Schools run courses in which pupils build a small remotely operated vehicle and drive it in a swimming pool. Each vehicle needs three electric thrusters. We need one such thruster: an underwater motor in a streamlined pod, with its propeller at the tail.

Pupils build it in class with a hand drill, a soldering iron and simple hand tools. They drive it in bursts of up to a minute, ahead and astern. They must be able to lift the power unit out of its pod for inspection and put it back.

Power comes from a 12 V battery on shore, through a reversing switch and 15 m of tether. The vehicle supplies the mount that holds the pod's outside to its frame.

The maker is a small supplier of school kits with a modest workshop and no money for moulds. This is a cheap product, and cost matters more than finish or long life.

| Need | Target or limit |
|---|---|
| Volume | 600 a year |
| Supply | 12 V DC, both polarities; 20 W drawn on shore when running |
| Tether pair | two 24 AWG copper wires, 0.85 mm over insulation |
| Net thrust on the vehicle, on the tether | at least 1 N ahead |
| Thrust to withstand, either way | 4.2 N |
| Water | pool, 4 m deep, continuous immersion (IP68) |
| Length, without leads | 115 mm at most |
| Width and height, without leads | 50 mm at most |
| Mass, without tether | 120 g at most |
| Hold in the pod | stays in at any attitude and with the propeller blocked |
| Removal from the pod | by hand, without tools |

---

**What 15 m of thin wire leaves for the motor**

The tether decides the drive. 24 AWG copper has about 0.084 Ω/m, so 30 m out and back is 2.5 Ω. A stock 365-size brushed motor (12 V, 9,500 rpm unloaded, 4 A and 0.045 N m stalled) has 12/4 = 3 Ω. On the tether it stalls at 12/5.5 = 2.2 A and 0.045 × 2.2/4 = 0.025 N m.

A 41.4 mm propeller of 45 mm pitch should take about 0.017 N m near 2,900 rpm. The motor's line agrees: 9,500 × (1 − 0.017/0.025) ≈ 3,000 rpm.

- Current: 0.2 + 3.8 × 0.017/0.045 = 1.64 A, or 19.6 W on shore.
- Shaft power: 0.017 × 304 rad/s = 5.2 W.
- Open-water thrust, if half that power is useful: (2 × 1000 × 0.00135 × 2.6²)^(1/3) ≈ 2.6 N.

The pod and frame shade the propeller, which would leave 1 to 2 N on the vehicle. The guard's grille stands in 14% of the outflow and may take another 0.14 × 2.6 ≈ 0.4 N, so I expect 0.6 to 1.6 N.

The motor works at twice its best-efficiency torque of 0.008 N m. A 2:1 reduction would cure that, but it adds gears and another shaft to keep dry. The duty is bursts, so I accept direct drive.

**Keeping water out without a machined seal**

At 4 m the pressure is 0.039 N/mm². On a 31 mm end face that is 0.039 × 757 mm² ≈ 30 N.

| Choice | Options | Decision |
|---|---|---|
| Sealing | lip seal in a bored housing; moulded housing; motor bedded in wax in a stock canister | Wax. A lip seal needs an accurate bore in every housing, and a moulded housing needs a mould. |
| Pod | closed tube; open trough | Trough. A tube needs a separate nose or tail. With a separate nose, the 41.4 mm propeller would also have to come off, as it cannot pass a bore for a 31.75 mm canister. |
| Holding the canister | strap; high lips; edges just past the widest line | Edges. A strap is another part. Lips 5 mm above the axis must spread about 0.8 mm a side even with no bite; these spread 0.29 mm. |
| Joining the propeller | set-screw coupling; glued coupler | Glue. The coupler's wall round the shaft is 0.575 mm, under one and a half turns of M2 thread. |

The canister is the kind sold for 35 mm film: 31.75 mm across, 50.8 mm long, with a snap lid. The motor is 27.5 by 32.5 mm. Vinyl tape closes its vents. Wax fills 6 mm between the canister's floor and the taped motor, and packs the 10.9 mm behind it. The wax and motor back up both thin end walls against the 30 N.

A motor 5 mm longer would leave 5.9 mm at the rear, and 3.4 mm over its 2.5 mm boss. The knot takes 1.7 mm of that, which leaves little wax to seal the leads.

The shaft turns in soft wax. The motor's boss and a 1 mm dab of petroleum jelly take up part of the front charge, which leaves 2.7 mm of wax on the shaft itself. That is the seal most likely to wear.

**From shaft to blades**

The shaft stands 8.8 mm out of the canister. A brass coupler is glued over its last 6.3 mm. At full stall the glue carries 45/1.15 = 39 N over about 43 mm², or 0.9 MPa.

The coupler's 4-40 thread takes a tee nut, the propeller and a nylon-insert lock nut. The tee nut's prongs lie in slots in the hub and carry the torque. The lock nut jams the stack against the coupler's shoulder, so reversing does not unscrew it.

The motor's two bronze bushes are the only bearings, and its thrust washers take the axial load. Ahead, the load runs through the motor, rear wax and lid to the pod's nose.

**A pod that grips a plain round canister**

The trough follows the canister's taper with 0.2 mm of play. Two low saddles hold the canister on the axis. The open side lies 1.4 mm above the axis, and the edges lean 0.25 mm into canister and lid. The canister therefore snaps in turned any way.

The lid bears on a stop on the nose, which leaves the tee nut 1.2 mm clear of the tail. I estimate that errors in shaft length, coupler, end play and print can use 0.9 mm of this. Astern, the canister can slide 0.9 mm before the lid's rim meets a step; its base meets the tail's shoulder 0.1 mm later.

If the lid end is lifted 5 mm first, the shaft tilts about 5.5° and the coupler drops 1.4 to 1.8 mm at the tail's tip, depending on where the canister's base pivots. The groove falls 1.5 mm toward the tip, giving 2.2 mm below the coupler there. A level groove would give 0.7 mm, and the coupler would strike.

A 16 by 12 mm hole in the belly lets a fingertip push the thruster out, and drains the pod.

**Keeping fingers off the blades**

Bare blades would idle in air at about 9,000 rpm within reach of fingers, and reach 2.5 mm below the belly. A printed guard therefore surrounds them. It is 49.6 mm across. Its grille and side windows have gaps of 7 mm, and a lip inside its front edge narrows the gap over the canister from 8 to 6.9 mm. All are under the 8.6 mm of the children's test finger (IEC 61032, probe 18), but a small fingertip may press in, and the blades come within about 9 mm of the windows' outside. That reach is to be tested with the motor off; if a fingertip touches, the gaps must narrow.

The guard slides on from behind, over the blades, onto a dovetail rail under the pod's tail. The foot that takes the rail starts 21.5 mm from the axis, 0.8 mm outside the blades' tips, so the guard comes off with the blades at any angle. A foot close to the pod, at 18.5 mm, would meet a blade in some four stops out of ten, and no finger could reach in to turn it. The rail tapers 5° a side and jams. With friction of 0.25, a push of 20 N should hold against a pull of about 10 N; the jet pushes on the grille with about 0.14 × 4.2 = 0.6 N at most. A print error of 0.1 mm a side shifts the guard 1.1 mm, and the grille stands 4.3 mm behind the stud.

**Pieces at 600 a year**

| Piece | Material | Process |
|---|---|---|
| Pod | PLA | filament printed, open side up, sparse infill; supports under the round outside |
| Guard | PLA | filament printed, grille down, no supports |
| Coupler | brass C360, nickel plated | turned in two set-ups |
| Canister, lid | HDPE, LDPE | bought, drilled 2.38 mm on centre |
| Propeller | PA6 | bought, model-boat type |
| Tee nut, lock nut | stainless steel 304; PA6 insert in the lock nut | bought |
| Motor | steel can, ferrite magnets, copper coils | bought as a unit |
| Tape, wax, petroleum jelly | PVC, wax, grease | bought, applied by hand |
| Solder | Sn99.3Cu0.7 | hand iron |

Only three pieces are made, and none needs a mould. Printing the pod open side up keeps supports out of the trough, where the fits are.

**Leads**

The pair passes through the lid's 2.38 mm hole; side by side the wires measure 1.7 mm. A knot inside the lid takes the pull off the solder joints. Outside, the leads turn up through a slot 3.2 mm wide in the nose.

**Building it and opening it again**

1. Tape the motor. Thread the pair through the lid, knot it and solder it on. Grease the shaft's root.
2. Press the front wax into the canister, then the motor, until its shaft meets the floor of a drilled block. The block sets the 8.8 mm.
3. Pack the rear wax and snap the lid on.
4. Build the propeller onto the coupler. Hold the shaft, and push the coupler home with glue.
5. Press the thruster down into the pod, lid against its stop and leads in the slot.
6. Push the guard onto its rail from behind.

To open it, unplug the battery and pull the guard off before lifting the thruster.

The propeller comes off with the lock nut. The coupler stays on the shaft.

**Check against the brief**

| Target | Verdict |
|---|---|
| 600 a year, cheap | no mould needed; not costed, so print hours and part prices must be worked out before release |
| 12 V, 20 W | to be tested; 19.6 W expected on the tether |
| One-minute bursts | to be tested; each leaves (13 − 5.2) W × 60 s ≈ 470 J in the 63 g motor, about 17 K at 0.45 J/(g K). The rise over repeated bursts must still be set against the wax's melting point |
| Tether pair | met: 1.7 mm through a 2.38 mm hole |
| 1 N net thrust | to be tested with the guard on; 0.6 to 1.6 N expected, so it may miss; then the propeller needs less pitch, to bring the motor nearer its best power, and the grille thinner bars |
| 4.2 N either way | to be tested: the pod has stops both ways, but soft wax may creep |
| 4 m, IP68 | to be tested, above all at the shaft |
| 115 mm long | met: 109.1 mm, nose to grille, or about 110 mm if the guard jams 1.1 mm early |
| 50 mm across | met: 49.6 mm over the guard, or 49.8 mm with a print error of 0.1 mm a side |
| 120 g | to be checked with the cut-out; without it about 111 g, of which the guard is 10 g and bought parts are 83 g. This needs sparse infill in the pod's nose and tail: a solid pod would bring 124 g and miss |
| Hold in the pod | to be tested; estimated 40 N of lift and 0.5 N m when new, a third of that after creep, against 0.8 N of weight and 0.045 N m |
| Removal by hand | to be tested; the guard comes off first, a new pod may need a firm push, and lifting only the lid end by 5 mm pinches the thruster by about 0.5 mm between nose and tail, so pupils must lift both ends together, or the tail's shoulder must be cut back |

Trade-offs I accept, except where I name a change or an open question (the model still lacks the thermal cut-out):

- Protection of a blocked motor is missed. A blocked propeller on the tether puts 2.2² × 3 = 14.5 W into the motor, and I estimate that the wax melts in about five minutes. The pilot must centre the switch. In air it melts sooner, and can burn a pupil. Before release the motor needs a thermal cut-out that opens before the wax melts, tested against one-minute bursts. Still to be worked out are its opening temperature, between the can's after such bursts and the wax's melting point, and a place for it that leaves enough rear wax to seal the leads. It may close again as it cools, so the switch must be centred before anyone clears the propeller.
- In air the motor may only idle, because water cools it.
- The hold is mostly friction. A hard snag on the leads can lift the lid end, so the vehicle must not be lifted by them. This stays open: the buyer must be asked whether the frame can take the pull off the leads.
- The guard holds by friction, and its grip when wet and after creep is still to be tested; if it slips, the rail needs a catch. With the guard off the blades are bare, so the thruster must not be powered until it is back on.
- The pod has no mounting feature, so the vehicle's mount must grip a plain round body, ahead of the guard.

design.py (build123d, millimetres) builds the pieces and their assembly, and ends with product, the parts list, where each made piece names the folder of its shop programs. Its other words: bodies: what moves as one, the first standing still; joins: how the copies of a body hold; joints: a tree, each at 0 in the pose drawn; cables: drawn only; order: each copy with the way it comes from, and how far; show: about six seconds of the product at work; stands: false if it is held, hung or bolted down; mounted: what a wall, door or bench holds; part_of: the larger machine; in_place: wound, tied or threaded where it sits; carries: the load of its use; yearly: how many are made in a year; spec: the ratings, loads, sizes and flows of such a product; drives: what moves each axis.

FILE: design.py
"""SeaPerch thruster: a 12 V motor potted in wax in a film canister, lying in a printed pod."""
from math import atan2, cos, degrees, hypot, radians, sin, sqrt, tan

from build123d import *


# Pod. x = 0 is the tail's shoulder, the nose points to +x
POD_R = 18.2
POCKET_L = 53.9  # shoulder to nose
TROUGH_PLAY = 0.2  # the trough follows the canister's taper, this far off it
RELIEF_R, RELIEF_L = 17, 4.8  # room for the lid
TAIL_L, TAIL_TIP_R, TAIL_BLEND = 13.5, 4.7, 8
GROOVE_R, GROOVE_FLARE = 2.45, 2.2  # room for the coupler
GROOVE_DROP = 1.5  # the groove falls toward the tip, so that the coupler stays free if the lid end is lifted first
SLOT_W, SLOT_DEPTH, SLOT_CORNER = 3.2, 2.4, 1  # way for the leads
NOSE_EDGE = 0.4
SADDLE_X, SADDLE_W, SADDLE_ARC = (4, 44), 4, 110  # two low saddles hold the tapered canister on the axis
STOP_T = 0.9  # in the trough the nose's face stands out: the lid bears there under ahead thrust or a knock, with the tee nut 1.2 clear of the tail

# The plain canister snaps into the trough from above, turned any way; the pocket is 1 longer than it needs.
# The edges grip hardest at the base and at the lid, whose discs keep the canister round and its wax seals whole. They hold about 40 N
# of lift and 0.5 N m when new, and a third of that once the plastics have crept; the thruster weighs 0.8 N and stalls at 0.045 N m.
EDGE_H = 1.4  # the open side lies this far above the axis, so that the edges close past the canister's widest line
JAW_BITE, JAW_DEPTH, JAW_LEAD = 0.25, 1, 0.3  # the edges lean in, and are drawn free, this far into canister and lid
PUSH_L, PUSH_W = 16, 12  # a hole in the belly: a fingertip pushes the thruster out, and water drains

# Canister and lid: the stock can for 35 mm film, 1 1/4 by 2 inch, bought and drilled on centre
CANISTER_D, CANISTER_L, CANISTER_DRAFT = 31.75, 50.8, 0.4
CANISTER_WALL, CANISTER_FLOOR = 0.9, 1
CANISTER_CORNER = 1.6
BEAD_H, BEAD_L, BEAD_RAMP = 0.3, 1.2, 0.4  # ramped both ways: the lid pops on and off, and its barb draws it down on the mouth
CENTRE_HOLE = 2.38  # 3/32 inch drill, for the shaft and for the leads
LID_D, LID_L, LID_TOP, LID_DRAFT = 33.6, 3, 1.2, 1.5
LID_RIBS, RIB_GAP, RIB_DEPTH = 100, 0.45, 0.12
PLUG_L, PLUG_WALL = 3.8, 0.9  # the ring inside the mouth
PLUG_BITE, PLUG_LEAD = 0.1, 1  # the plug seals: it is drawn free, this much larger in radius than the mouth
LID_CORNER = 0.35

# Motor, size 365, bought as one unit: z = 0 is its front, the shaft points to -z
MOTOR_D, MOTOR_L, MOTOR_SHEET = 27.5, 32.5, 0.8
BOSS_D, BOSS_H, BOSS_HOLE = 10, 2.5, 4
SHAFT_D, SHAFT_OUT, SHAFT_PLAY = 2.3, 16, 0.04
FACE_HOLE, FACE_HOLE_R = 2.5, 8
BUSH_L = 3
VENT_R, VENT_W, VENT_ARC, VENT_HOLE = 7, 1.2, 40, 1.8
STAKE_W, STAKE_DEPTH = 3, 1.2
HOLDER_L, HOLDER_WALL = 7, 1.1
TAB_R, TAB_W, TAB_T, TAB_L, TAB_EYE = 9.1, 2.8, 0.4, 5, 1.2
COLLAR_W, COLLAR_T = 4.4, 2.2
MAGNET_T, MAGNET_ARC, MAGNET_AT, MAGNET_L = 3.7, 130, 4.5, 17
CLIP_WIRE, CLIP_L = 0.8, 13
POLES = 3
CORE_D, CORE_HUB, CORE_AT, CORE_L = 17.7, 6, 6.5, 13
TOOTH_W, SHOE_T, SHOE_ARC = 3.2, 1.3, 100
COIL_FROM, COIL_TO, COIL_BUILD = 3.2, 6.2, 2
BAR_D, BAR_T, BAR_ARC, BAR_END = 5.6, 0.6, 110, 29.6
RISER_R, RISER_T = 5, 0.5
BRUSH_W, BRUSH_L, BRUSH_AT = 3, 3.2, 27
WASHER_D, WASHER_T, END_PLAY = 5, 0.4, 0.1
SPACER_D = 4

# Potting
TAPE_T = 0.2
WAX_FRONT = 6  # between the canister's floor and the taped motor, which is pressed in until its shaft meets the floor of a drilled block
GREASE_D, GREASE_L = 5, 1
FRONT_WAX_EDGE = [(-17, 17.6), (-12, 19.9), (-6, 20.2), (-2, 22.2), (6, 23.4), (17, 22.4)]  # across, from the base
REAR_WAX_EDGE = [(-17, 29.7), (-10, 29.7), (-3, 29), (4, 29), (10, 30.5), (17, 33)]
BUBBLE_EDGE = [(17, 8.3), (8, 9.9), (4, 11.1), (0.7, 12.6)]
BUBBLE_END = 12.9

# Coupler and nuts
THREAD_D, THREAD_PITCH = 2.845, 0.635  # 4-40 UNC
COUPLER_D, COUPLER_BODY, COUPLER_L = 3.5, 13.2, 28.2
NECK_D, NECK_L = 3.1, 3.2
UNDERCUT_D, UNDERCUT_L = 2.05, 1.3
SOCKET_D, SOCKET_L = 2.35, 6.3  # takes the 2.3 motor shaft and a glue line; the shaft is pushed home on its flat floor
SOCKET_LEAD, CENTRE_D, CENTRE_ANGLE = 0.3, 1, 60  # lead-in of the socket, and the centre hole in the tip
COUPLER_CHAMFER, SMALL_CHAMFER = 0.4, 0.2
FLANGE_D, FLANGE_T = 9.4, 0.6
BARREL_D, BARREL_L = 3.7, 3.8
PRONGS, PRONG_W, PRONG_L, PRONG_ANGLE = 4, 1.7, 2.2, 80
NUT_FLATS, NUT_HEX, NUT_H, NUT_CROWN_D, NUT_ANGLE = 6.35, 2.3, 3.6, 5.9, 42
INSERT_D, INSERT_L, NUT_LIP = 4.6, 1, 0.3

# Propeller, a stock one for model boats, left-handed: z = 0 is the hub's aft face, a blade lies along x
BLADES, PITCH, RAKE = 2, 45, 4
BLADE_AT = 3.7  # where the blade's centre line meets the axis
BLADE_EDGE = 0.7
BLADE_ROWS = [  # station, leading edge, trailing edge, thickness along the axis; the root swells into the hub
    (3, -2.5, 1.2, 4.4), (4.8, -4.7, 2, 2.8), (7, -6.8, 2.9, 1.8), (9.5, -8, 3.6, 1.5), (12, -7.9, 4.2, 1.3),
    (14.3, -7.1, 4.6, 1.1), (16.5, -5.9, 4.7, 1), (18.2, -4.5, 4.4, 0.9), (19.5, -3.1, 3.6, 0.8),
    (20.3, -1.6, 2.3, 0.7), (20.7, -0.1, 0.9, 0.7)]
ROOT_ARC = (-47, 24)  # degrees of the hub that a blade covers
HUB_L, HUB_R, HUB_AFT_R, HUB_FORE_R = 9.7, 4.35, 4.1, 4.2
SEAM_W = 0.25  # the mould's seam stands on the hub, from blade to blade
BORE_D, BORE_DRAFT, BORE_LEAD = 3.2, 0.5, 0.3  # for 1/8 inch shafts
BARREL_PLAY = 0.2
DRIVE_SLOT_W, DRIVE_SLOT_L = 0.7, 2.3
BLADE_POSE = 26

# Propeller guard, in the pod's x: no gap lets a finger through. It slides on from behind, over the blades, and jams on a rail under the pod's tail
GUARD_R, GUARD_WALL, GUARD_GAP = 24.8, 1.2, 7
GUARD_LIP_R = 22.5  # a lip inside the front edge narrows the gap over the canister
GUARD_FROM, GUARD_TO = -37, 12
GRILLE_BAR, GRILLE_T = 1.2, 3
WINDOWS, WINDOW_FROM, WINDOW_L = 12, -14, 18  # way for the water, ahead of the blades
RAIL_NECK, RAIL_TOP, RAIL_FOOT = 8, 17, 22.9  # width at the top, and depths below the axis
RAIL_LEAN, RAIL_TAPER = 25, 5  # degrees a side: the dovetail's undercut, and the taper that jams
FOOT_ARC, FOOT_R = 50, 21.5  # the guard's foot holds the groove for the rail, and passes outside the blades at any angle

# Leads: one twisted pair of a network cable
WIRE_D, WIRE_LAY, WIRE_BEND = 0.85, 11, 3
SLACK = [(0, TAB_R + TAB_T, 0), (0, 7.7, 2), (0.5, 6, 30), (1.2, 5, 68), (2.1, 4.2, 108), (3.2, 3, 143), (4.7, 1.5, 170)]  # past the eye, radius, angle
TRAIL = [(55.2, 0, 9.7), (54.9, -0.5, 16.2), (55.4, -1.5, 19.5), (57.6, -2.6, 21.1), (60.2, -4.1, 21), (64.4, -6.8, 20), (70.7, -12.1, 18.2), (77.8, -19.1, 15.2)]
KNOT_R, SOLDER_R, SOLDER_L = 1.8, 1.1, 1.8

# Places along the axis, and sizes that follow
AXIS_Z = GUARD_R
RELIEF_X = POCKET_L - RELIEF_L
STOP_X = POCKET_L - STOP_T
MOUTH_X = STOP_X - LID_TOP
BASE_X = MOUTH_X - CANISTER_L
MOTOR_AT = CANISTER_FLOOR + WAX_FRONT + TAPE_T
MOTOR_X = BASE_X + MOTOR_AT
COUPLER_X = MOTOR_X - SHAFT_OUT + SOCKET_L
FLANGE_X = COUPLER_X - COUPLER_BODY
HUB_X = FLANGE_X - FLANGE_T - HUB_L
MOTOR_BORE_R = MOTOR_D / 2 - MOTOR_SHEET
BUSH_R = BOSS_D / 2 - MOTOR_SHEET
PLATE_AT = MOTOR_L - MOTOR_SHEET
FRONT_BUSH_AT = MOTOR_SHEET - BOSS_H
REAR_BUSH_AT = PLATE_AT + BOSS_H - BUSH_L
FRONT_WASHER_AT = FRONT_BUSH_AT + BUSH_L + END_PLAY
REAR_WASHER_AT = REAR_BUSH_AT - END_PLAY - WASHER_T
RISER_AT = CORE_AT + CORE_L + COIL_BUILD
EYE_AT = MOTOR_L + TAB_L - TAB_W / 2
KNOT_X = MOUTH_X - WIRE_D
BELOW, ABOVE = (Align.CENTER, Align.CENTER, Align.MAX), (Align.CENTER, Align.CENTER, Align.MIN)


def outline(points, plane=Plane.XZ):
    with BuildSketch(plane) as sketch:
        Polygon(*points, align=None)
    return sketch.sketch


def sector(inner, outer, arc, middle, z=0):
    """Part of a ring, arc degrees wide about the angle middle."""
    with BuildSketch(Plane.XY.offset(z)) as sketch:
        with BuildLine():
            inside = CenterArc((0, 0), inner, middle - arc / 2, arc)
            outside = CenterArc((0, 0), outer, middle - arc / 2, arc)
            Line(inside @ 0, outside @ 0)
            Line(inside @ 1, outside @ 1)
        make_face()
    return sketch.sketch


def polar(radius, angle, z=0):
    return Vector(radius * cos(radians(angle)), radius * sin(radians(angle)), z)


def canister_r(z):
    """The canister's outside radius, z above its base."""
    return CANISTER_D / 2 - (CANISTER_L - z) * tan(radians(CANISTER_DRAFT))


def trough_r(x):
    return canister_r(x - BASE_X) + TROUGH_PLAY


def lid_r(z):
    """The lid's outside radius, z above the canister's mouth."""
    return LID_D / 2 - (z + LID_L - LID_TOP) * tan(radians(LID_DRAFT))


def jaw_section(x, held_r, bore_r):
    """The trough's edge, thickened inward: its crest bears on a round of held_r above the widest line."""
    crest_z, in_wall = EDGE_H - JAW_LEAD, (bore_r + POD_R) / 2
    crest = sqrt(held_r ** 2 - crest_z ** 2) - JAW_BITE
    return outline([(bore_r, -JAW_DEPTH), (in_wall, -JAW_DEPTH), (in_wall, EDGE_H), (crest + JAW_LEAD, EDGE_H), (crest, crest_z)], Plane.YZ.offset(x))


def make_pod():
    with BuildPart() as pod:
        with BuildSketch(Plane.XZ) as hull:  # tail cone, trough and nose
            with BuildLine():
                Polyline((POCKET_L, POD_R), (0, POD_R), (-TAIL_L, TAIL_TIP_R), (-TAIL_L, 0), (POCKET_L + POD_R, 0))
                CenterArc((POCKET_L, 0), POD_R, 0, 90)
            make_face()
            fillet(hull.vertices().sort_by_distance((0, POD_R, 0))[0], TAIL_BLEND)
        revolve(axis=Axis.X)
        with BuildPart(mode=Mode.SUBTRACT):  # open on top as far as the nose, whose free edge is broken
            clear_r = POD_R + NOSE_EDGE
            revolve(outline([(-POCKET_L, 0), (POCKET_L, 0), (POCKET_L, POD_R - NOSE_EDGE), (POCKET_L + 2 * NOSE_EDGE, clear_r), (-POCKET_L, clear_r)], Plane.XY), Axis.X)
            split(bisect_by=Plane.XY.offset(EDGE_H))
        pocket = outline([(STOP_X, 0), (STOP_X, RELIEF_R), (RELIEF_X, RELIEF_R), (RELIEF_X, trough_r(RELIEF_X)), (0, trough_r(0)),
                          (0, GROOVE_R + GROOVE_FLARE), (-GROOVE_FLARE - GROOVE_R, 0)])
        revolve(pocket, Axis.X, mode=Mode.SUBTRACT)
        with BuildPart(mode=Mode.SUBTRACT):  # groove for the coupler
            for x, drop in ((0, 0), (-TAIL_L, GROOVE_DROP)):
                with BuildSketch(Plane.YZ.offset(x)):
                    SlotCenterPoint((0, GROOVE_R), (0, -drop), 2 * GROOVE_R)
            loft()
        extrude(outline([(STOP_X, EDGE_H), (STOP_X, EDGE_H - STOP_T), (POCKET_L, EDGE_H)]), RELIEF_R, both=True, mode=Mode.SUBTRACT)  # leads the lid in onto its stop
        with BuildSketch(Plane.XY.offset(-SLOT_W / 2)):  # slot for the leads
            with Locations((POCKET_L, 0)):
                RectangleRounded(2 * SLOT_DEPTH, SLOT_W, SLOT_CORNER)
        extrude(amount=POD_R + SLOT_W, mode=Mode.SUBTRACT)
        for start in SADDLE_X:
            seat = [(x, canister_r(x - BASE_X)) for x in (start, start + SADDLE_W)]
            saddle = outline([*seat, (start + SADDLE_W, RELIEF_R), (start, RELIEF_R)], Plane.XY.rotated((-90 - SADDLE_ARC / 2, 0, 0)))
            revolve(saddle, Axis.X, SADDLE_ARC)
        with BuildPart(mode=Mode.PRIVATE) as jaw:  # along the tapered canister, then along the lid
            loft([jaw_section(x, canister_r(x - BASE_X), trough_r(x)) for x in (0, RELIEF_X)])
            loft([jaw_section(x, lid_r(x - MOUTH_X), RELIEF_R) for x in (RELIEF_X, POCKET_L)])
        add(jaw.part)
        mirror(jaw.part, Plane.XZ)
        add(make_rail(0))  # for the guard
        with BuildSketch():  # push-out hole
            with Locations((POCKET_L / 2, 0)):
                SlotOverall(PUSH_L, PUSH_W)
        extrude(amount=-2 * POD_R, mode=Mode.SUBTRACT)
    return pod.part


def make_rail(start):
    """The dovetail under the pod's tail, from start to the guard's front edge; also cuts its groove in the guard."""
    taper, lean = tan(radians(RAIL_TAPER)), tan(radians(RAIL_LEAN))
    with BuildPart() as rail:
        with Locations((start, 0, -RAIL_TOP)):
            Box(GUARD_TO - start, 2 * RAIL_FOOT, RAIL_FOOT - RAIL_TOP, align=(Align.MIN, Align.CENTER, Align.MAX))
        for side in (1, -1):
            split(bisect_by=Plane((GUARD_TO, side * RAIL_NECK / 2, -RAIL_TOP), z_dir=(taper, -side, -lean)))
    return rail.part


def make_guard():
    mid_r, lip_at = GUARD_R - GUARD_WALL / 2, GUARD_TO - GUARD_WALL
    with BuildPart() as guard:
        with BuildSketch(Plane.YZ.offset(GUARD_FROM)):
            Circle(GUARD_R)
            Circle(GUARD_R - GUARD_WALL, mode=Mode.SUBTRACT)
        extrude(amount=GUARD_TO - GUARD_FROM)
        with BuildSketch(Plane.YZ.offset(GUARD_FROM)):  # grille of upright bars
            Circle(mid_r)
            with GridLocations(GUARD_GAP + GRILLE_BAR, GUARD_GAP + GRILLE_BAR, 6, 1):
                Rectangle(GUARD_GAP, 2 * GUARD_R, mode=Mode.SUBTRACT)
        extrude(amount=GRILLE_T)
        with BuildSketch(Plane.YZ.offset(WINDOW_FROM)):
            with PolarLocations(GUARD_R, WINDOWS):
                Rectangle(4 * GUARD_WALL, GUARD_GAP)
        extrude(amount=WINDOW_L, mode=Mode.SUBTRACT)
        revolve(outline([(GUARD_TO, GUARD_LIP_R), (GUARD_TO, mid_r), (lip_at + GUARD_LIP_R - mid_r, mid_r), (lip_at, GUARD_LIP_R)]), Axis.X)
        foot = outline([(GUARD_TO, FOOT_R), (GUARD_TO, mid_r), (FOOT_R - mid_r, mid_r), (0, FOOT_R)], Plane.XY.rotated((-90 - FOOT_ARC / 2, 0, 0)))
        revolve(foot, Axis.X, FOOT_ARC)  # like the lip's, its back slopes, to print without supports
        add(make_rail(POD_R - GUARD_R), mode=Mode.SUBTRACT)
    return guard.part


def canister_room():
    """Half section of the canister's inside."""
    with BuildSketch(Plane.XZ) as room:
        corner = (canister_r(CANISTER_FLOOR) - CANISTER_WALL, CANISTER_FLOOR)
        Polygon((0, CANISTER_FLOOR), corner, (canister_r(CANISTER_L) - CANISTER_WALL, CANISTER_L), (0, CANISTER_L), align=None)
        fillet(room.vertices().sort_by_distance((*corner, 0))[0], CANISTER_CORNER - CANISTER_WALL)
    return room.sketch


def bead_outline():
    """The bead round the canister's mouth, from its foot up; z = 0 is the mouth."""
    r = CANISTER_D / 2
    return [(canister_r(CANISTER_L - BEAD_L), -BEAD_L), (r + BEAD_H, BEAD_RAMP - BEAD_L), (r + BEAD_H, -BEAD_RAMP), (r, 0)]


def make_canister():
    with BuildPart() as canister:
        with BuildSketch(Plane.XZ) as cup:
            Polygon((0, 0), (canister_r(0), 0), *[(r, CANISTER_L + z) for r, z in bead_outline()], (0, CANISTER_L), align=None)
            fillet(cup.vertices().sort_by_distance((canister_r(0), 0, 0))[0], CANISTER_CORNER)
        revolve(axis=Axis.Z)
        revolve(canister_room(), Axis.Z, mode=Mode.SUBTRACT)
        Hole(CENTRE_HOLE / 2)
    return canister.part


def lid_plug():
    """Half section of the ring that seals in the canister's mouth; z = 0 is the mouth."""
    top, land = (canister_r(CANISTER_L + z) - CANISTER_WALL + PLUG_BITE for z in (0, PLUG_LEAD - PLUG_L))
    inner = top - PLUG_BITE - PLUG_WALL
    with BuildSketch(Plane.XZ) as plug:
        Polygon((inner - PLUG_WALL, LID_TOP / 2), (inner - PLUG_WALL, 0), (inner, 0), (inner, -PLUG_L), (land - BEAD_H, -PLUG_L),
                (land, PLUG_LEAD - PLUG_L), (top, 0), (top, LID_TOP / 2), align=None)
        fillet(plug.vertices().sort_by_distance((inner, 0, 0))[0], LID_CORNER)
    return plug.sketch


def make_lid():
    rim, rim_r, top_r = LID_TOP - LID_L, LID_D / 2, lid_r(LID_TOP)
    barb, groove = bead_outline()[:2]
    with BuildPart() as lid:
        with BuildSketch(Plane.XZ) as cap:
            Polygon((0, 0), (groove[0], 0), groove, barb, (barb[0], rim + BEAD_RAMP), (groove[0], rim), (rim_r, rim), (top_r, LID_TOP), (0, LID_TOP), align=None)
            fillet([cap.vertices().sort_by_distance(at)[0] for at in ((top_r, LID_TOP, 0), (groove[0], 0, 0))], LID_CORNER)
        revolve(axis=Axis.Z)
        revolve(lid_plug(), Axis.Z)
        with BuildPart(mode=Mode.PRIVATE) as flute:  # gap between two grip ribs
            with BuildSketch(Plane((rim_r, 0, rim)).rotated((0, -LID_DRAFT, 0))):
                Polygon((-RIB_DEPTH, 0), (RIB_DEPTH, -RIB_GAP), (RIB_DEPTH, RIB_GAP), align=None)
            extrude(amount=2 * LID_L, both=True)
        with PolarLocations(0, LID_RIBS):
            add(flute.part, mode=Mode.SUBTRACT)
        Hole(CENTRE_HOLE / 2)
    return lid.part


def blade_z(radius, angle):
    """Height of a blade's middle surface: a raked, left-handed helicoid."""
    return BLADE_AT - PITCH * angle / 360 - radius * tan(radians(RAKE))


def blade_section(station, leading, trailing, thickness):
    sides = []
    for way in (1, -1):
        points = []
        for k in range(9):
            y, swell = leading + (trailing - leading) * k / 8, k * (8 - k) / 16
            half = (BLADE_EDGE + (thickness - BLADE_EDGE) * swell) / 2
            points.append((y, blade_z(hypot(station, y), degrees(atan2(y, station))) + way * half))
        sides.append(points)
    with BuildSketch(Plane.YZ.offset(station)) as section:
        with BuildLine():
            back, face = sides
            Spline(*back)
            Line(back[-1], face[-1])
            Spline(*face[::-1])
            Line(face[0], back[0])
        make_face()
    return section.sketch


def seam_edges(radius, level=None):
    """The mould's seam round the hub: down along each blade's root and up again to the next; or its plan at one level."""
    lead, trail = ROOT_ARC
    step, high, low = 360 / BLADES, blade_z(radius, lead), blade_z(radius, trail)
    runs = [(k * step + a, k * step + b, za, zb) for k in range(BLADES) for a, b, za, zb in ((lead, trail, high, low), (trail, lead + step, low, high))]
    if level is not None:
        return [Edge.make_three_point_arc(*(polar(radius, t, level) for t in (a, (a + b) / 2, b))) for a, b, _, _ in runs]
    return [Edge.make_spline([polar(radius, a + (b - a) * k / 8, za + (zb - za) * k / 8) for k in range(9)]) for a, b, za, zb in runs]


def make_propeller():
    seat_r, seat_at = (BARREL_D + BARREL_PLAY) / 2, HUB_L - BARREL_L - BORE_LEAD
    draft = tan(radians(BORE_DRAFT))
    with BuildPart() as propeller:
        rings = (seam_edges(HUB_AFT_R, 0), seam_edges(HUB_R), seam_edges(HUB_FORE_R, HUB_L))
        add(Solid.make_loft([Wire(ring) for ring in rings], ruled=True))  # the hub is drafted both ways from its seam
        with BuildPart(mode=Mode.PRIVATE) as blade:
            loft([blade_section(*row) for row in BLADE_ROWS])
        with PolarLocations(0, BLADES):
            add(blade.part)
        for run in seam_edges(HUB_R)[1::2]:
            way = run.trim(0.02, 0.98)
            with BuildSketch(Plane(way @ 0, z_dir=way % 0)):
                Circle(SEAM_W / 2)
            sweep(path=way)
        mouth_r = seat_r + BARREL_L * draft
        bore = outline([(0, 0), (BORE_D / 2, 0), (BORE_D / 2 + seat_at * draft, seat_at), (seat_r, seat_at), (mouth_r, HUB_L - BORE_LEAD), (mouth_r + BORE_LEAD, HUB_L), (0, HUB_L)])
        revolve(bore, Axis.Z, mode=Mode.SUBTRACT)
        for k in range(PRONGS // 2):  # drive slots for the tee nut's prongs
            with Locations(Location((0, 0, HUB_L), (0, 0, PRONG_ANGLE + k * 360 / PRONGS))):
                Box(3 * HUB_R, DRIVE_SLOT_W, DRIVE_SLOT_L, align=BELOW, mode=Mode.SUBTRACT)
    return propeller.part


def coupler_profile():
    """Radius and height from the socket's mouth to the thread's tip, which lies at -z."""
    shoulder, tip, body_r, r = -COUPLER_BODY, -COUPLER_L, COUPLER_D / 2, THREAD_D / 2
    return [(body_r - SMALL_CHAMFER, 0), (body_r, -SMALL_CHAMFER), (body_r, shoulder + NECK_L), (NECK_D / 2, shoulder), (UNDERCUT_D / 2, shoulder),
            (UNDERCUT_D / 2, shoulder - UNDERCUT_L), (r, shoulder - UNDERCUT_L), (r, tip + COUPLER_CHAMFER), (r - COUPLER_CHAMFER, tip)]


def make_coupler():
    r, cone = SOCKET_D / 2, tan(radians(CENTRE_ANGLE / 2))
    with BuildPart() as coupler:
        revolve(outline([(0, 0), *coupler_profile(), (0, -COUPLER_L)]), Axis.Z)
        socket = outline([(0, 0), (r + SOCKET_LEAD * cone, 0), (r, -SOCKET_LEAD), (r, -SOCKET_L), (0, -SOCKET_L)])
        revolve(socket, Axis.Z, mode=Mode.SUBTRACT)
        with Locations((0, 0, -COUPLER_L)):
            Cone(CENTRE_D / 2, 0, CENTRE_D / 2 / cone, align=ABOVE, mode=Mode.SUBTRACT)
    return coupler.part


def make_tee_nut():
    """Barrel and prongs point to -z; the flange's back is z = 0."""
    r, half = FLANGE_D / 2, FLANGE_T / 2
    root_r = r - half / 2
    with BuildPart() as nut:
        Cylinder(r, FLANGE_T, align=BELOW)
        with BuildSketch():  # where the prongs are cut from the flange
            with PolarLocations(0, PRONGS):
                Polygon((r - PRONG_W, half), (r + half, half), (r - PRONG_W / 3, half + PRONG_L), align=None)
        extrude(amount=-FLANGE_T, mode=Mode.SUBTRACT)
        with BuildPart(mode=Mode.PRIVATE) as prong:
            extrude(outline([(r - PRONG_W, -half), (root_r, -half), (root_r, -FLANGE_T), (r - PRONG_W / 3, -FLANGE_T - PRONG_L), (r - PRONG_W, -FLANGE_T)]), half, both=True)
        with PolarLocations(0, PRONGS):
            add(prong.part)
        Cylinder(BARREL_D / 2, FLANGE_T + BARREL_L, align=BELOW)
        chamfer(nut.edges().filter_by(GeomType.CIRCLE).sort_by(Axis.Z)[0], SMALL_CHAMFER)
        Hole(THREAD_D / 2)
    return nut.part


def make_lock_nut():
    """It bears on z = 0; the crown points to -z."""
    corner_r = NUT_FLATS / 2 / cos(radians(30))
    bevel = (corner_r - NUT_CROWN_D / 2) * tan(radians(30))
    with BuildPart() as nut:
        with BuildSketch(Plane.XZ) as blank:
            Polygon((0, 0), (NUT_CROWN_D / 2, 0), (corner_r, -bevel), (corner_r, bevel - NUT_HEX), (NUT_CROWN_D / 2, -NUT_HEX), (NUT_CROWN_D / 2, -NUT_H), (0, -NUT_H), align=None)
            fillet(blank.vertices().sort_by_distance((NUT_CROWN_D / 2, -NUT_H, 0))[0], 3 * NUT_LIP)
        revolve(axis=Axis.Z)
        with BuildSketch():
            RegularPolygon(NUT_FLATS / 2, 6, major_radius=False)
        extrude(amount=-NUT_H, mode=Mode.INTERSECT)
        lip_r, insert_end = INSERT_D / 2 - 1.5 * NUT_LIP, -NUT_HEX - INSERT_L
        bore = outline([(0, 0), (THREAD_D / 2, 0), (THREAD_D / 2, -NUT_HEX), (INSERT_D / 2, -NUT_HEX), (INSERT_D / 2, insert_end), (lip_r, insert_end), (lip_r, -NUT_H), (0, -NUT_H)])
        revolve(bore, Axis.Z, mode=Mode.SUBTRACT)
    return nut.part


def sleeve(outer_d, inner_d, length):
    with BuildPart() as part:
        Cylinder(outer_d / 2, length, align=ABOVE)
        Hole(inner_d / 2)
    return part.part


def make_nut_insert():
    return sleeve(INSERT_D, THREAD_D, INSERT_L)


def make_motor_can():
    r, t = MOTOR_D / 2, MOTOR_SHEET
    with BuildPart() as can:
        with BuildSketch(Plane.XZ) as cup:
            Polygon((BOSS_HOLE / 2, -BOSS_H), (BOSS_D / 2, -BOSS_H), (BOSS_D / 2, 0), (r, 0), (r, MOTOR_L), (MOTOR_BORE_R, MOTOR_L), (MOTOR_BORE_R, t),
                    (BUSH_R, t), (BUSH_R, FRONT_BUSH_AT), (BOSS_HOLE / 2, FRONT_BUSH_AT), align=None)
            fillet([cup.vertices().sort_by_distance(at)[0] for at in ((r, 0, 0), (BOSS_D / 2, -BOSS_H, 0))], t)
        revolve(axis=Axis.Z)
        with PolarLocations(FACE_HOLE_R, 4):  # two mounting holes and two vents
            Cylinder(FACE_HOLE / 2, 3 * t, mode=Mode.SUBTRACT)
        extrude(stakes(), t)
    return can.part


def stakes():
    """Two lugs of the can's rim, staked into the end plate."""
    with BuildSketch(Plane.XY.offset(PLATE_AT)) as sketch:
        Circle(MOTOR_BORE_R)
        Rectangle(STAKE_W, MOTOR_D, mode=Mode.INTERSECT)
        Rectangle(MOTOR_D, 2 * (MOTOR_BORE_R - STAKE_DEPTH), mode=Mode.SUBTRACT)
    return sketch.sketch


def rear_vents():
    with BuildSketch(Plane.XY.offset(MOTOR_L)) as sketch:
        for k in range(4):
            SlotArc(Edge.make_circle(VENT_R, start_angle=45 + 90 * k - VENT_ARC / 2, end_angle=45 + 90 * k + VENT_ARC / 2), VENT_W)
        with PolarLocations(VENT_R, 2, 90):
            Circle(VENT_HOLE / 2)
    return sketch.sketch


def tab_windows(thick, wide, z):
    with BuildSketch(Plane.XY.offset(z)) as sketch:
        with PolarLocations(TAB_R, 2):
            Rectangle(thick, wide)
    return sketch.sketch


def make_end_plate():
    top, floor = MOTOR_L + BOSS_H, REAR_BUSH_AT + BUSH_L
    with BuildPart() as plate:
        with BuildSketch(Plane.XZ) as dish:
            Polygon((BUSH_R, PLATE_AT), (MOTOR_BORE_R, PLATE_AT), (MOTOR_BORE_R, MOTOR_L), (BOSS_D / 2, MOTOR_L), (BOSS_D / 2, top), (BOSS_HOLE / 2, top),
                    (BOSS_HOLE / 2, floor), (BUSH_R, floor), align=None)
            fillet(dish.vertices().sort_by_distance((BOSS_D / 2, top, 0))[0], MOTOR_SHEET)
        revolve(axis=Axis.Z)
        extrude(rear_vents(), -MOTOR_SHEET, mode=Mode.SUBTRACT)
        extrude(stakes(), MOTOR_SHEET, mode=Mode.SUBTRACT)
        extrude(tab_windows(COLLAR_T, COLLAR_W, PLATE_AT), MOTOR_SHEET, mode=Mode.SUBTRACT)
    return plate.part


def make_brush_holder():
    rim, floor, inner = PLATE_AT - HOLDER_L, PLATE_AT - HOLDER_WALL, MOTOR_BORE_R - HOLDER_WALL
    with BuildPart() as holder:
        revolve(outline([(BUSH_R, floor), (inner, floor), (inner, rim), (MOTOR_BORE_R, rim), (MOTOR_BORE_R, PLATE_AT), (BUSH_R, PLATE_AT)]), Axis.Z)
        extrude(tab_windows(COLLAR_T, COLLAR_W, PLATE_AT), MOTOR_SHEET)  # collars keep the terminals off the plate
        extrude(tab_windows(TAB_T, TAB_W, MOTOR_L), -MOTOR_SHEET - HOLDER_WALL, mode=Mode.SUBTRACT)
        extrude(rear_vents(), -MOTOR_SHEET - HOLDER_WALL, mode=Mode.SUBTRACT)
    return holder.part


def make_terminal():
    """Solder tab, and the leaf that presses a brush on the commutator."""
    leaf_y, foot = BAR_D / 2 + BRUSH_L, BRUSH_AT - BRUSH_W / 2
    with BuildPart() as terminal:
        with BuildSketch(Plane.YZ.offset(TAB_R)):
            Polygon((-TAB_W / 2, foot), (leaf_y + TAB_T / 2, foot), (leaf_y + TAB_T / 2, foot + BRUSH_W), (TAB_W / 2, foot + BRUSH_W),
                    (TAB_W / 2, MOTOR_L + TAB_L), (-TAB_W / 2, MOTOR_L + TAB_L), align=None)
            with Locations((0, EYE_AT)):
                Circle(TAB_EYE / 2, mode=Mode.SUBTRACT)
        extrude(amount=TAB_T / 2, both=True)
        with Locations((TAB_R, leaf_y, BRUSH_AT)):
            Box(TAB_R + BRUSH_W / 2, TAB_T / 2, BRUSH_W, align=(Align.MAX, Align.MIN, Align.CENTER))
    return terminal.part


def make_brush():
    with BuildPart() as brush:
        Box(BRUSH_W, BAR_D / 2 + BRUSH_L, BRUSH_W, align=(Align.CENTER, Align.MIN, Align.CENTER))
        Hole(BAR_D / 2 + SHAFT_PLAY / 4)
    return brush.part


def make_magnet():
    with BuildPart() as magnet:
        extrude(sector(MOTOR_BORE_R - MAGNET_T, MOTOR_BORE_R, MAGNET_ARC, 90), MAGNET_L)
    return magnet.part


def make_magnet_clip():
    """A hairpin spring that spreads the magnets against the can."""
    side, r = 90 - MAGNET_ARC / 2, MOTOR_BORE_R - MAGNET_T / 2
    leg = polar(r, side) + polar(CLIP_WIRE / 2, side - 90)
    with BuildPart() as clip:
        with BuildLine() as path:
            Line((leg.X, leg.Y, CLIP_L), (leg.X, leg.Y, leg.Y))
            ThreePointArc((leg.X, leg.Y, leg.Y), (leg.X, 0, 0), (leg.X, -leg.Y, leg.Y))
            Line((leg.X, -leg.Y, leg.Y), (leg.X, -leg.Y, CLIP_L))
        with BuildSketch(Plane((leg.X, leg.Y, CLIP_L))):
            Circle(CLIP_WIRE / 2)
        sweep(path=path.line)
    return clip.part


def make_bush():
    return sleeve(2 * BUSH_R, SHAFT_D + SHAFT_PLAY, BUSH_L)


def make_shaft():
    with BuildPart() as shaft:
        with Locations((0, 0, -SHAFT_OUT)):
            Cylinder(SHAFT_D / 2, SHAFT_OUT + REAR_BUSH_AT + BUSH_L + MOTOR_SHEET / 2, align=ABOVE)
        chamfer(shaft.edges().filter_by(GeomType.CIRCLE), SMALL_CHAMFER)
    return shaft.part


def make_core():
    with BuildPart() as core:
        with BuildSketch():
            Circle(CORE_HUB / 2)
            with PolarLocations(0, POLES):
                Rectangle(CORE_D / 2 - SHOE_T / 2, TOOTH_W, align=(Align.MIN, Align.CENTER))
                add(sector(CORE_D / 2 - SHOE_T, CORE_D / 2, SHOE_ARC, 0))
            Circle(SHAFT_D / 2, mode=Mode.SUBTRACT)
        extrude(amount=CORE_L)
    return core.part


def make_coil():
    with BuildPart() as coil:
        with BuildSketch(Plane.YZ.offset(COIL_FROM)):
            RectangleRounded(TOOTH_W + 2 * COIL_BUILD, CORE_L + 2 * COIL_BUILD, 0.75 * COIL_BUILD)
            Rectangle(TOOTH_W, CORE_L, mode=Mode.SUBTRACT)
        extrude(amount=COIL_TO - COIL_FROM)
    return coil.part


def make_commutator_hub():
    return sleeve(BAR_D - 2 * BAR_T, SHAFT_D, REAR_WASHER_AT - CORE_AT - CORE_L)


def make_commutator_bar():
    """The riser joins the ends of the two coils beside it."""
    with BuildPart() as bar:
        extrude(sector(BAR_D / 2 - BAR_T, BAR_D / 2, BAR_ARC, 180 / POLES), BAR_END - RISER_AT)
        extrude(sector(BAR_D / 2 - BAR_T, RISER_R, BAR_ARC, 180 / POLES), RISER_T)
    return bar.part


def make_spacer():
    return sleeve(SPACER_D, SHAFT_D, CORE_AT - FRONT_WASHER_AT - WASHER_T)


def make_thrust_washer():
    return sleeve(WASHER_D, SHAFT_D, WASHER_T)


def motor_outline(cover):
    """Half section of the motor's outside under a cover of that thickness; the front boss stays bare."""
    r, rear = MOTOR_D / 2 + cover, MOTOR_L + cover
    with BuildSketch(Plane.XZ) as sketch:
        Polygon((0, -BOSS_H), (BOSS_D / 2, -BOSS_H), (BOSS_D / 2, -cover), (r, -cover), (r, rear), (BOSS_D / 2 + cover, rear),
                (BOSS_D / 2 + cover, rear + BOSS_H), (0, rear + BOSS_H), align=None)
        fillet(sketch.vertices().sort_by_distance((BOSS_D / 2, -BOSS_H, 0))[0], MOTOR_SHEET)
        fillet([sketch.vertices().sort_by_distance(at)[0] for at in ((r, -cover, 0), (BOSS_D / 2 + cover, rear + BOSS_H, 0))], MOTOR_SHEET + cover)
    return sketch.sketch


def make_tape():
    with BuildPart() as tape:
        revolve(motor_outline(TAPE_T), Axis.Z)
        revolve(motor_outline(0), Axis.Z, mode=Mode.SUBTRACT)
        extrude(tab_windows(TAB_T, TAB_W, MOTOR_L), TAPE_T, mode=Mode.SUBTRACT)
    return tape.part


def make_grease():
    return sleeve(GREASE_D, SHAFT_D, GREASE_L)


def wax_charge(edge, end):
    """The canister's room from a wavy edge to one end, less the taped motor."""
    with BuildPart() as wax:
        revolve(canister_room(), Axis.Z)
        with BuildSketch(Plane.XZ):
            with BuildLine():
                Spline(*edge)
                Polyline(edge[-1], (edge[-1][0], end), (edge[0][0], end), edge[0])
            make_face()
        extrude(amount=CANISTER_D, both=True, mode=Mode.INTERSECT)
        revolve(Pos(0, 0, MOTOR_AT) * motor_outline(TAPE_T), Axis.Z, mode=Mode.SUBTRACT)
    return wax.part


def make_front_wax():
    with BuildPart() as wax:
        add(wax_charge(FRONT_WAX_EDGE, 0))
        with Locations((0, 0, MOTOR_AT - BOSS_H)):
            Cylinder(GREASE_D / 2, GREASE_L, align=BELOW, mode=Mode.SUBTRACT)
        Hole(SHAFT_D / 2)  # the wax lies on the shaft and is its seal
        with BuildSketch(Plane.XZ):  # a bubble beside the motor, clear of the end seal
            with BuildLine():
                Spline(*BUBBLE_EDGE)
                Polyline(BUBBLE_EDGE[-1], (BUBBLE_EDGE[0][0], BUBBLE_END), BUBBLE_EDGE[0])
            make_face()
        extrude(amount=-CANISTER_D, mode=Mode.SUBTRACT)
    return wax.part


def slack_points(side):
    """A lead's half turn in the rear wax, from its terminal to the knot; z from the canister's base."""
    turn = 90 - 90 * side
    coil = [polar(r, angle + turn, MOTOR_AT + EYE_AT + z) for z, r, angle in SLACK]
    return coil + [Vector(-side * WIRE_D / 2, 0, z) for z in (KNOT_X - BASE_X - WIRE_D, CANISTER_L)]


def make_knot():
    with BuildPart() as knot:
        Torus(KNOT_R, WIRE_D)
    return knot.part


def make_solder():
    """A bead that fills a terminal's eye round the wire's end."""
    with BuildPart() as bead:
        Cylinder(SOLDER_R, SOLDER_L)
        fillet(bead.edges().filter_by(GeomType.CIRCLE), SOLDER_R / 2)
        Box(3 * SOLDER_R, 3 * SOLDER_R, TAB_T, mode=Mode.SUBTRACT)
        Cylinder(TAB_EYE / 2, TAB_T)
        with Locations((0, 0, TAB_T)):
            Cylinder(WIRE_D / 2, SOLDER_L, align=BELOW, mode=Mode.SUBTRACT)
    return bead.part


def make_rear_wax():
    with BuildPart() as wax:
        add(wax_charge(REAR_WAX_EDGE, CANISTER_L))
        revolve(Pos(0, 0, CANISTER_L) * lid_plug(), Axis.Z, mode=Mode.SUBTRACT)
        for side in (1, -1):  # the wax clings to each lead and seals it
            way = Edge.make_spline(slack_points(side)).trim(0, 0.92)
            with BuildSketch(Plane(way @ 0, z_dir=way % 0)):
                Circle(WIRE_D / 2)
            sweep(path=way, mode=Mode.SUBTRACT)
        with Locations((0, 0, CANISTER_L)):
            Cylinder(KNOT_R + WIRE_D, 3 * WIRE_D, align=BELOW, mode=Mode.SUBTRACT)
        with Locations((0, 0, MOTOR_AT + EYE_AT)), PolarLocations(TAB_R, 2):
            Cylinder(SOLDER_R, SOLDER_L, rotation=(0, 90, 0), mode=Mode.SUBTRACT)
        extrude(tab_windows(TAB_T, TAB_W, MOTOR_AT + MOTOR_L), TAB_L, mode=Mode.SUBTRACT)
    return wax.part


def on_axis(x, turn=0):
    """Lays a piece's z along the thruster's axis, its origin at x."""
    return Location(Plane.YZ.offset(x).shift_origin((x, 0, AXIS_Z))) * Rot(0, 0, turn)


def lead(side):
    """Points and directions of one wire: coiled in the wax, out through the lid, up the slot, twisted with the other."""
    points = [(on_axis(BASE_X) * Pos(p)).position for p in slack_points(side)]
    bend = Vector(MOUTH_X + LID_TOP / 2, -side * WIRE_D / 2, AXIS_Z + WIRE_BEND)
    points += [bend + Vector(sin(radians(a)), 0, -cos(radians(a))) * WIRE_BEND for a in (30, 60, 90)]
    trail = Edge.make_spline([Vector(x, y, AXIS_Z + z) for x, y, z in TRAIL])
    steps = round(8 * trail.length / WIRE_LAY)
    for k in range(steps + 1):
        along = trail % (k / steps)
        across = (Vector(0, 1, 0) - along * along.Y).normalized()
        twist = radians(360 * trail.length * k / steps / WIRE_LAY)
        points.append(trail @ (k / steps) - (across * cos(twist) + along.cross(across) * sin(twist)) * (side * WIRE_D / 2))
    wire = Edge.make_spline(points)
    steps = round(wire.length / 1.5)
    return [["pod", list(wire @ (k / steps)), list(wire % (k / steps))] for k in range(steps + 1)]


def copies(name, count):
    return [f"{name}-{k + 1}" for k in range(count)]


def motor_part(material, finish, grams):
    return {"bought": "small brushed DC motor 365, 12 V, 9500 rpm, 4 A stalled", "material": material, "finish": finish, "grams": grams}


def thread(male, start, end):
    return [{"male": male, "d": THREAD_D, "pitch": THREAD_PITCH, "from": [0, 0, start], "to": [0, 0, end]}]


STATOR = ["Motor can-1", "Motor end plate-1", "Brush holder-1", *copies("Motor terminal", 2), *copies("Motor brush", 2),
          *copies("Motor magnet", 2), *copies("Magnet clip", 2), *copies("Motor bush", 2)]
ROTOR = ["Motor shaft-1", "Rotor core-1", *copies("Rotor coil", POLES), "Commutator hub-1", *copies("Commutator bar", POLES),
         "Rotor spacer-1", *copies("Thrust washer", 2)]
LOCK_NUT = "nylon-insert lock nut 4-40 UNC, stainless"
FORE, AFT = [1, 0, 0], [-1, 0, 0]

product = {
    "name": "SeaPerch thruster in a printed motor pod",
    "yearly": 600,  # three each for 200 school vehicles
    "part_of": "SeaPerch underwater vehicle",
    "stands": False,
    "mounted": ["Pod-1"],  # the vehicle's frame holds it, by a mount that is no part of this pod; on a table the round guard would roll
    "pieces": {
        "Pod": {"folder": "pod", "material": "PLA", "finish": "#2f9db8 plastic"},
        "Guard": {"folder": "guard", "material": "PLA", "finish": "#f0b429 plastic"},
        "Canister": {"bought": "35 mm film canister, 1 1/4 x 2 inch", "material": "HDPE", "finish": "clear", "grams": 4.7},
        "Lid": {"bought": "snap lid for a 35 mm film canister", "material": "LDPE", "finish": "#b9b8a6 plastic", "grams": 1.4},
        "Propeller": {"bought": "model-boat propeller, two blades, 41 x 45 pitch, nylon, 1/8 inch bore", "material": "PA6", "finish": "#d6d5ce plastic", "grams": 1},
        "Coupler": {"folder": "coupler", "material": "brass C360", "finish": "nickel", "threads": thread(True, -COUPLER_BODY - UNDERCUT_L, -COUPLER_L)},
        "Tee nut": {"bought": "tee nut 4-40 UNC, four prongs, stainless", "material": "stainless steel 304", "finish": "stainless steel", "grams": 0.5,
                    "threads": thread(False, 0, -FLANGE_T - BARREL_L)},
        "Lock nut": {"bought": LOCK_NUT, "material": "stainless steel 304", "finish": "stainless steel", "grams": 0.6, "threads": thread(False, 0, -NUT_HEX)},
        "Lock nut insert": {"bought": LOCK_NUT, "material": "PA6", "finish": "white plastic", "grams": 0.01},
        "Motor can": motor_part("steel", "zinc steel", 20.5),
        "Motor end plate": motor_part("steel", "zinc steel", 3.2),
        "Brush holder": motor_part("PA6", "white plastic", 1.1),
        "Motor terminal": motor_part("brass", "brass", 0.2),
        "Motor brush": motor_part("copper graphite", "#4a3a34 paint", 0.1),
        "Motor magnet": motor_part("ferrite", "#38383a paint", 7.7),
        "Magnet clip": motor_part("spring steel", "steel", 0.1),
        "Motor bush": motor_part("sintered bronze", "bronze", 1),
        "Motor shaft": motor_part("stainless steel 420", "steel", 1.6),
        "Rotor core": motor_part("electrical steel", "#5c6b5f paint", 12.5),
        "Rotor coil": motor_part("copper", "copper", 1.4),
        "Commutator hub": motor_part("bakelite", "black plastic", 0.2),
        "Commutator bar": motor_part("copper", "copper", 0.3),
        "Rotor spacer": motor_part("brass", "brass", 0.3),
        "Thrust washer": motor_part("PA6", "white plastic", 0.01),
        "Tape wrap": {"bought": "vinyl electrical tape, 19 wide", "material": "PVC", "finish": "#d4d6d0 plastic", "grams": 1},
        "Shaft grease": {"bought": "petroleum jelly", "material": "grease", "finish": "#e6d9a8 plastic", "grams": 0.01},
        "Front wax": {"bought": "toilet-ring wax, front potting", "material": "wax", "finish": "#8a6232 plastic", "grams": 4.1},
        "Rear wax": {"bought": "toilet-ring wax, rear potting", "material": "wax", "finish": "#8a6232 plastic", "grams": 6.7},
        "Solder bead": {"bought": "solder Sn99.3Cu0.7", "material": "solder", "finish": "tin", "grams": 0.04},
        "Wire knot": {"bought": "knot in the tether's twisted pair", "material": "PVC", "finish": "#c8381c plastic", "grams": 0.05},
    },
    "bodies": {"pod": ["Pod-1"], "rotor": [*ROTOR, "Coupler-1", "Tee nut-1", "Propeller-1", "Lock nut-1", "Lock nut insert-1"]},
    "joins": [
        ["Guard-1", "Pod-1", "press"],  # jams on the tapered rail
        ["Canister-1", "Pod-1", "snap"], ["Lid-1", "Pod-1", "snap"], ["Lid-1", "Canister-1", "snap"],
        ["Coupler-1", "Motor shaft-1", "glue"],  # cyanoacrylate on the roughened shaft
        ["Tape wrap-1", "Motor can-1", "glue"],  # by its own adhesive
        *[[bead, tab, "solder"] for bead, tab in zip(copies("Solder bead", 2), copies("Motor terminal", 2))],
        *[[wax, held, "press"] for wax in ("Front wax-1", "Rear wax-1") for held in ("Canister-1", "Tape wrap-1")], ["Lid-1", "Rear wax-1", "press"]],
    "joints": [{"name": "propeller", "type": "hinge", "on": "pod", "moves": "rotor", "at": [MOTOR_X, 0, AXIS_Z], "axis": FORE}],
    # Direct drive, endless both ways. In water, on 15 m of tether: 2900 rpm, 0.017 N m, 2.6 N of thrust; that is over the motor's
    # torque at best efficiency, which runs it in bursts. Only a supply without the tether gives 3700 rpm and 4.2 N.
    # On the tether it loses 7.7 W, which holds the can 27 K over the water, short of the wax's melting point
    # no thermal cut-out: a fouled propeller (14.5 W) melts the wax in about five minutes, so the pilot centres the switch.
    # The lock nut jams the hub and the tee nut on the thread, so that neither comes undone astern.
    "drives": [{"joint": "propeller", "by": ["Motor can-1", "Motor shaft-1"], "rated": 0.008, "peak": 0.045, "speed": 57000}],
    # Supply: one 12 V rail from the shore battery (7 Ah, 10 A fuse) through the control box and the tether, which belong to the vehicle.
    # Motor: 0.2 A idle, 1.6 A in water, 4 A stalled (2.2 A through the tether); its driver is a centre-off reversing toggle in that box, which is also the stop.
    # The orange wire (24 AWG) is soldered to the plus terminal and the white one to the other; both run on into the tether.
    # There is no brake, encoder, sensor or board.
    "cables": [{"d": WIRE_D, "finish": "#c8381c plastic", "through": lead(1)}, {"d": WIRE_D, "finish": "#e8d2c8 plastic", "through": lead(-1)}],
    "order": [
        {"group": "motor", "steps": [
            {"put": STATOR + ROTOR},
            {"put": ["Tape wrap-1"], "in_place": "wound"},
            {"put": copies("Solder bead", 2), "in_place": "poured"},  # run in with an iron, the leads already threaded through the lid and knotted
            {"put": ["Shaft grease-1"], "from": AFT, "travel": 20}]},
        {"group": "propeller", "steps": [
            {"put": ["Coupler-1"]},
            {"put": ["Tee nut-1"], "from": AFT, "travel": 20},
            {"put": ["Propeller-1"], "from": AFT, "travel": 20},
            {"put": ["Lock nut-1", "Lock nut insert-1"], "from": AFT, "travel": 10}]},
        {"group": "thruster", "steps": [
            {"put": ["Canister-1"]},
            {"put": ["Front wax-1"], "in_place": "poured"},
            {"put": ["@motor"], "from": FORE, "travel": 65},
            {"put": ["Wire knot-1"], "in_place": "tied"},
            {"put": ["Rear wax-1"], "in_place": "poured"},
            {"put": ["Lid-1"], "from": FORE, "travel": 10},
            {"put": ["@propeller"], "from": AFT, "travel": 12}]},  # pushed home, with the shaft held so that the wax takes no load
        {"put": ["Pod-1"]},
        {"put": ["@thruster"], "from": [0, 0, 1], "travel": 45},
        {"put": ["Guard-1"], "from": AFT, "travel": 60}],  # with the blades at any angle
    "show": [{"move": {"propeller": -1950}, "seconds": 3.5, "steady": True},  # ahead
             {"move": {"propeller": -720}, "seconds": 2.5, "steady": True}],  # astern
    "carries": [{"on": ["Propeller-1"], "newtons": 4.2, "way": way} for way in (FORE, AFT)],  # thrust at a full 12 V, ahead and astern
    "spec": {"size": [109, None, None], "grams": 111,
             "volts": 12, "watts": 20,  # under water, which cools it through the wax; in air it idles on 2.4 W
             "ip": 68,
             "loads": [{"joint": "propeller", "newton_metres": 0.045}]},
}

if __name__ == "__main__":
    motor = on_axis(MOTOR_X)
    pair = [motor * Rot(0, 0, 180 * k) for k in range(2)]
    poles = [motor * Rot(0, 0, 360 / POLES * k) for k in range(POLES)]
    terminal, brush, magnet, clip, bush = make_terminal(), make_brush(), make_magnet(), make_magnet_clip(), make_bush()
    coil, bar, washer, solder = make_coil(), make_commutator_bar(), make_thrust_washer(), make_solder()
    assembly = Compound(children=[
        Pos(0, 0, AXIS_Z) * make_pod(),  # Pod-1
        Pos(0, 0, AXIS_Z) * make_guard(),  # Guard-1
        on_axis(BASE_X) * make_canister(),  # Canister-1
        on_axis(MOUTH_X) * make_lid(),  # Lid-1
        on_axis(COUPLER_X) * make_coupler(),  # Coupler-1
        on_axis(FLANGE_X, BLADE_POSE + PRONG_ANGLE) * make_tee_nut(),  # Tee nut-1
        on_axis(HUB_X, BLADE_POSE) * make_propeller(),  # Propeller-1
        on_axis(HUB_X, NUT_ANGLE) * make_lock_nut(),  # Lock nut-1
        on_axis(HUB_X - NUT_HEX - INSERT_L) * make_nut_insert(),  # Lock nut insert-1
        motor * make_motor_can(),  # Motor can-1
        motor * make_end_plate(),  # Motor end plate-1
        motor * make_brush_holder(),  # Brush holder-1
        *[place * terminal for place in pair],  # Motor terminal
        *[place * Pos(0, 0, BRUSH_AT) * brush for place in pair],  # Motor brush
        *[place * Pos(0, 0, MAGNET_AT) * magnet for place in pair],  # Motor magnet
        *[place * Pos(0, 0, MAGNET_AT + (MAGNET_L - CLIP_L) / 2) * clip for place in pair],  # Magnet clip
        *[motor * Pos(0, 0, z) * bush for z in (FRONT_BUSH_AT, REAR_BUSH_AT)],  # Motor bush
        motor * make_shaft(),  # Motor shaft-1
        motor * Pos(0, 0, CORE_AT) * make_core(),  # Rotor core-1
        *[place * Pos(0, 0, CORE_AT + CORE_L / 2) * coil for place in poles],  # Rotor coil
        motor * Pos(0, 0, CORE_AT + CORE_L) * make_commutator_hub(),  # Commutator hub-1
        *[place * Pos(0, 0, RISER_AT) * bar for place in poles],  # Commutator bar
        motor * Pos(0, 0, FRONT_WASHER_AT + WASHER_T) * make_spacer(),  # Rotor spacer-1
        *[motor * Pos(0, 0, z) * washer for z in (FRONT_WASHER_AT, REAR_WASHER_AT)],  # Thrust washer
        motor * make_tape(),  # Tape wrap-1
        motor * Pos(0, 0, -BOSS_H - GREASE_L) * make_grease(),  # Shaft grease-1
        on_axis(BASE_X) * make_front_wax(),  # Front wax-1
        on_axis(BASE_X) * make_rear_wax(),  # Rear wax-1
        *[place * Pos(TAB_R, 0, EYE_AT) * Rot(0, 90, 0) * solder for place in pair],  # Solder bead
        on_axis(KNOT_X) * make_knot(),  # Wire knot-1
    ])
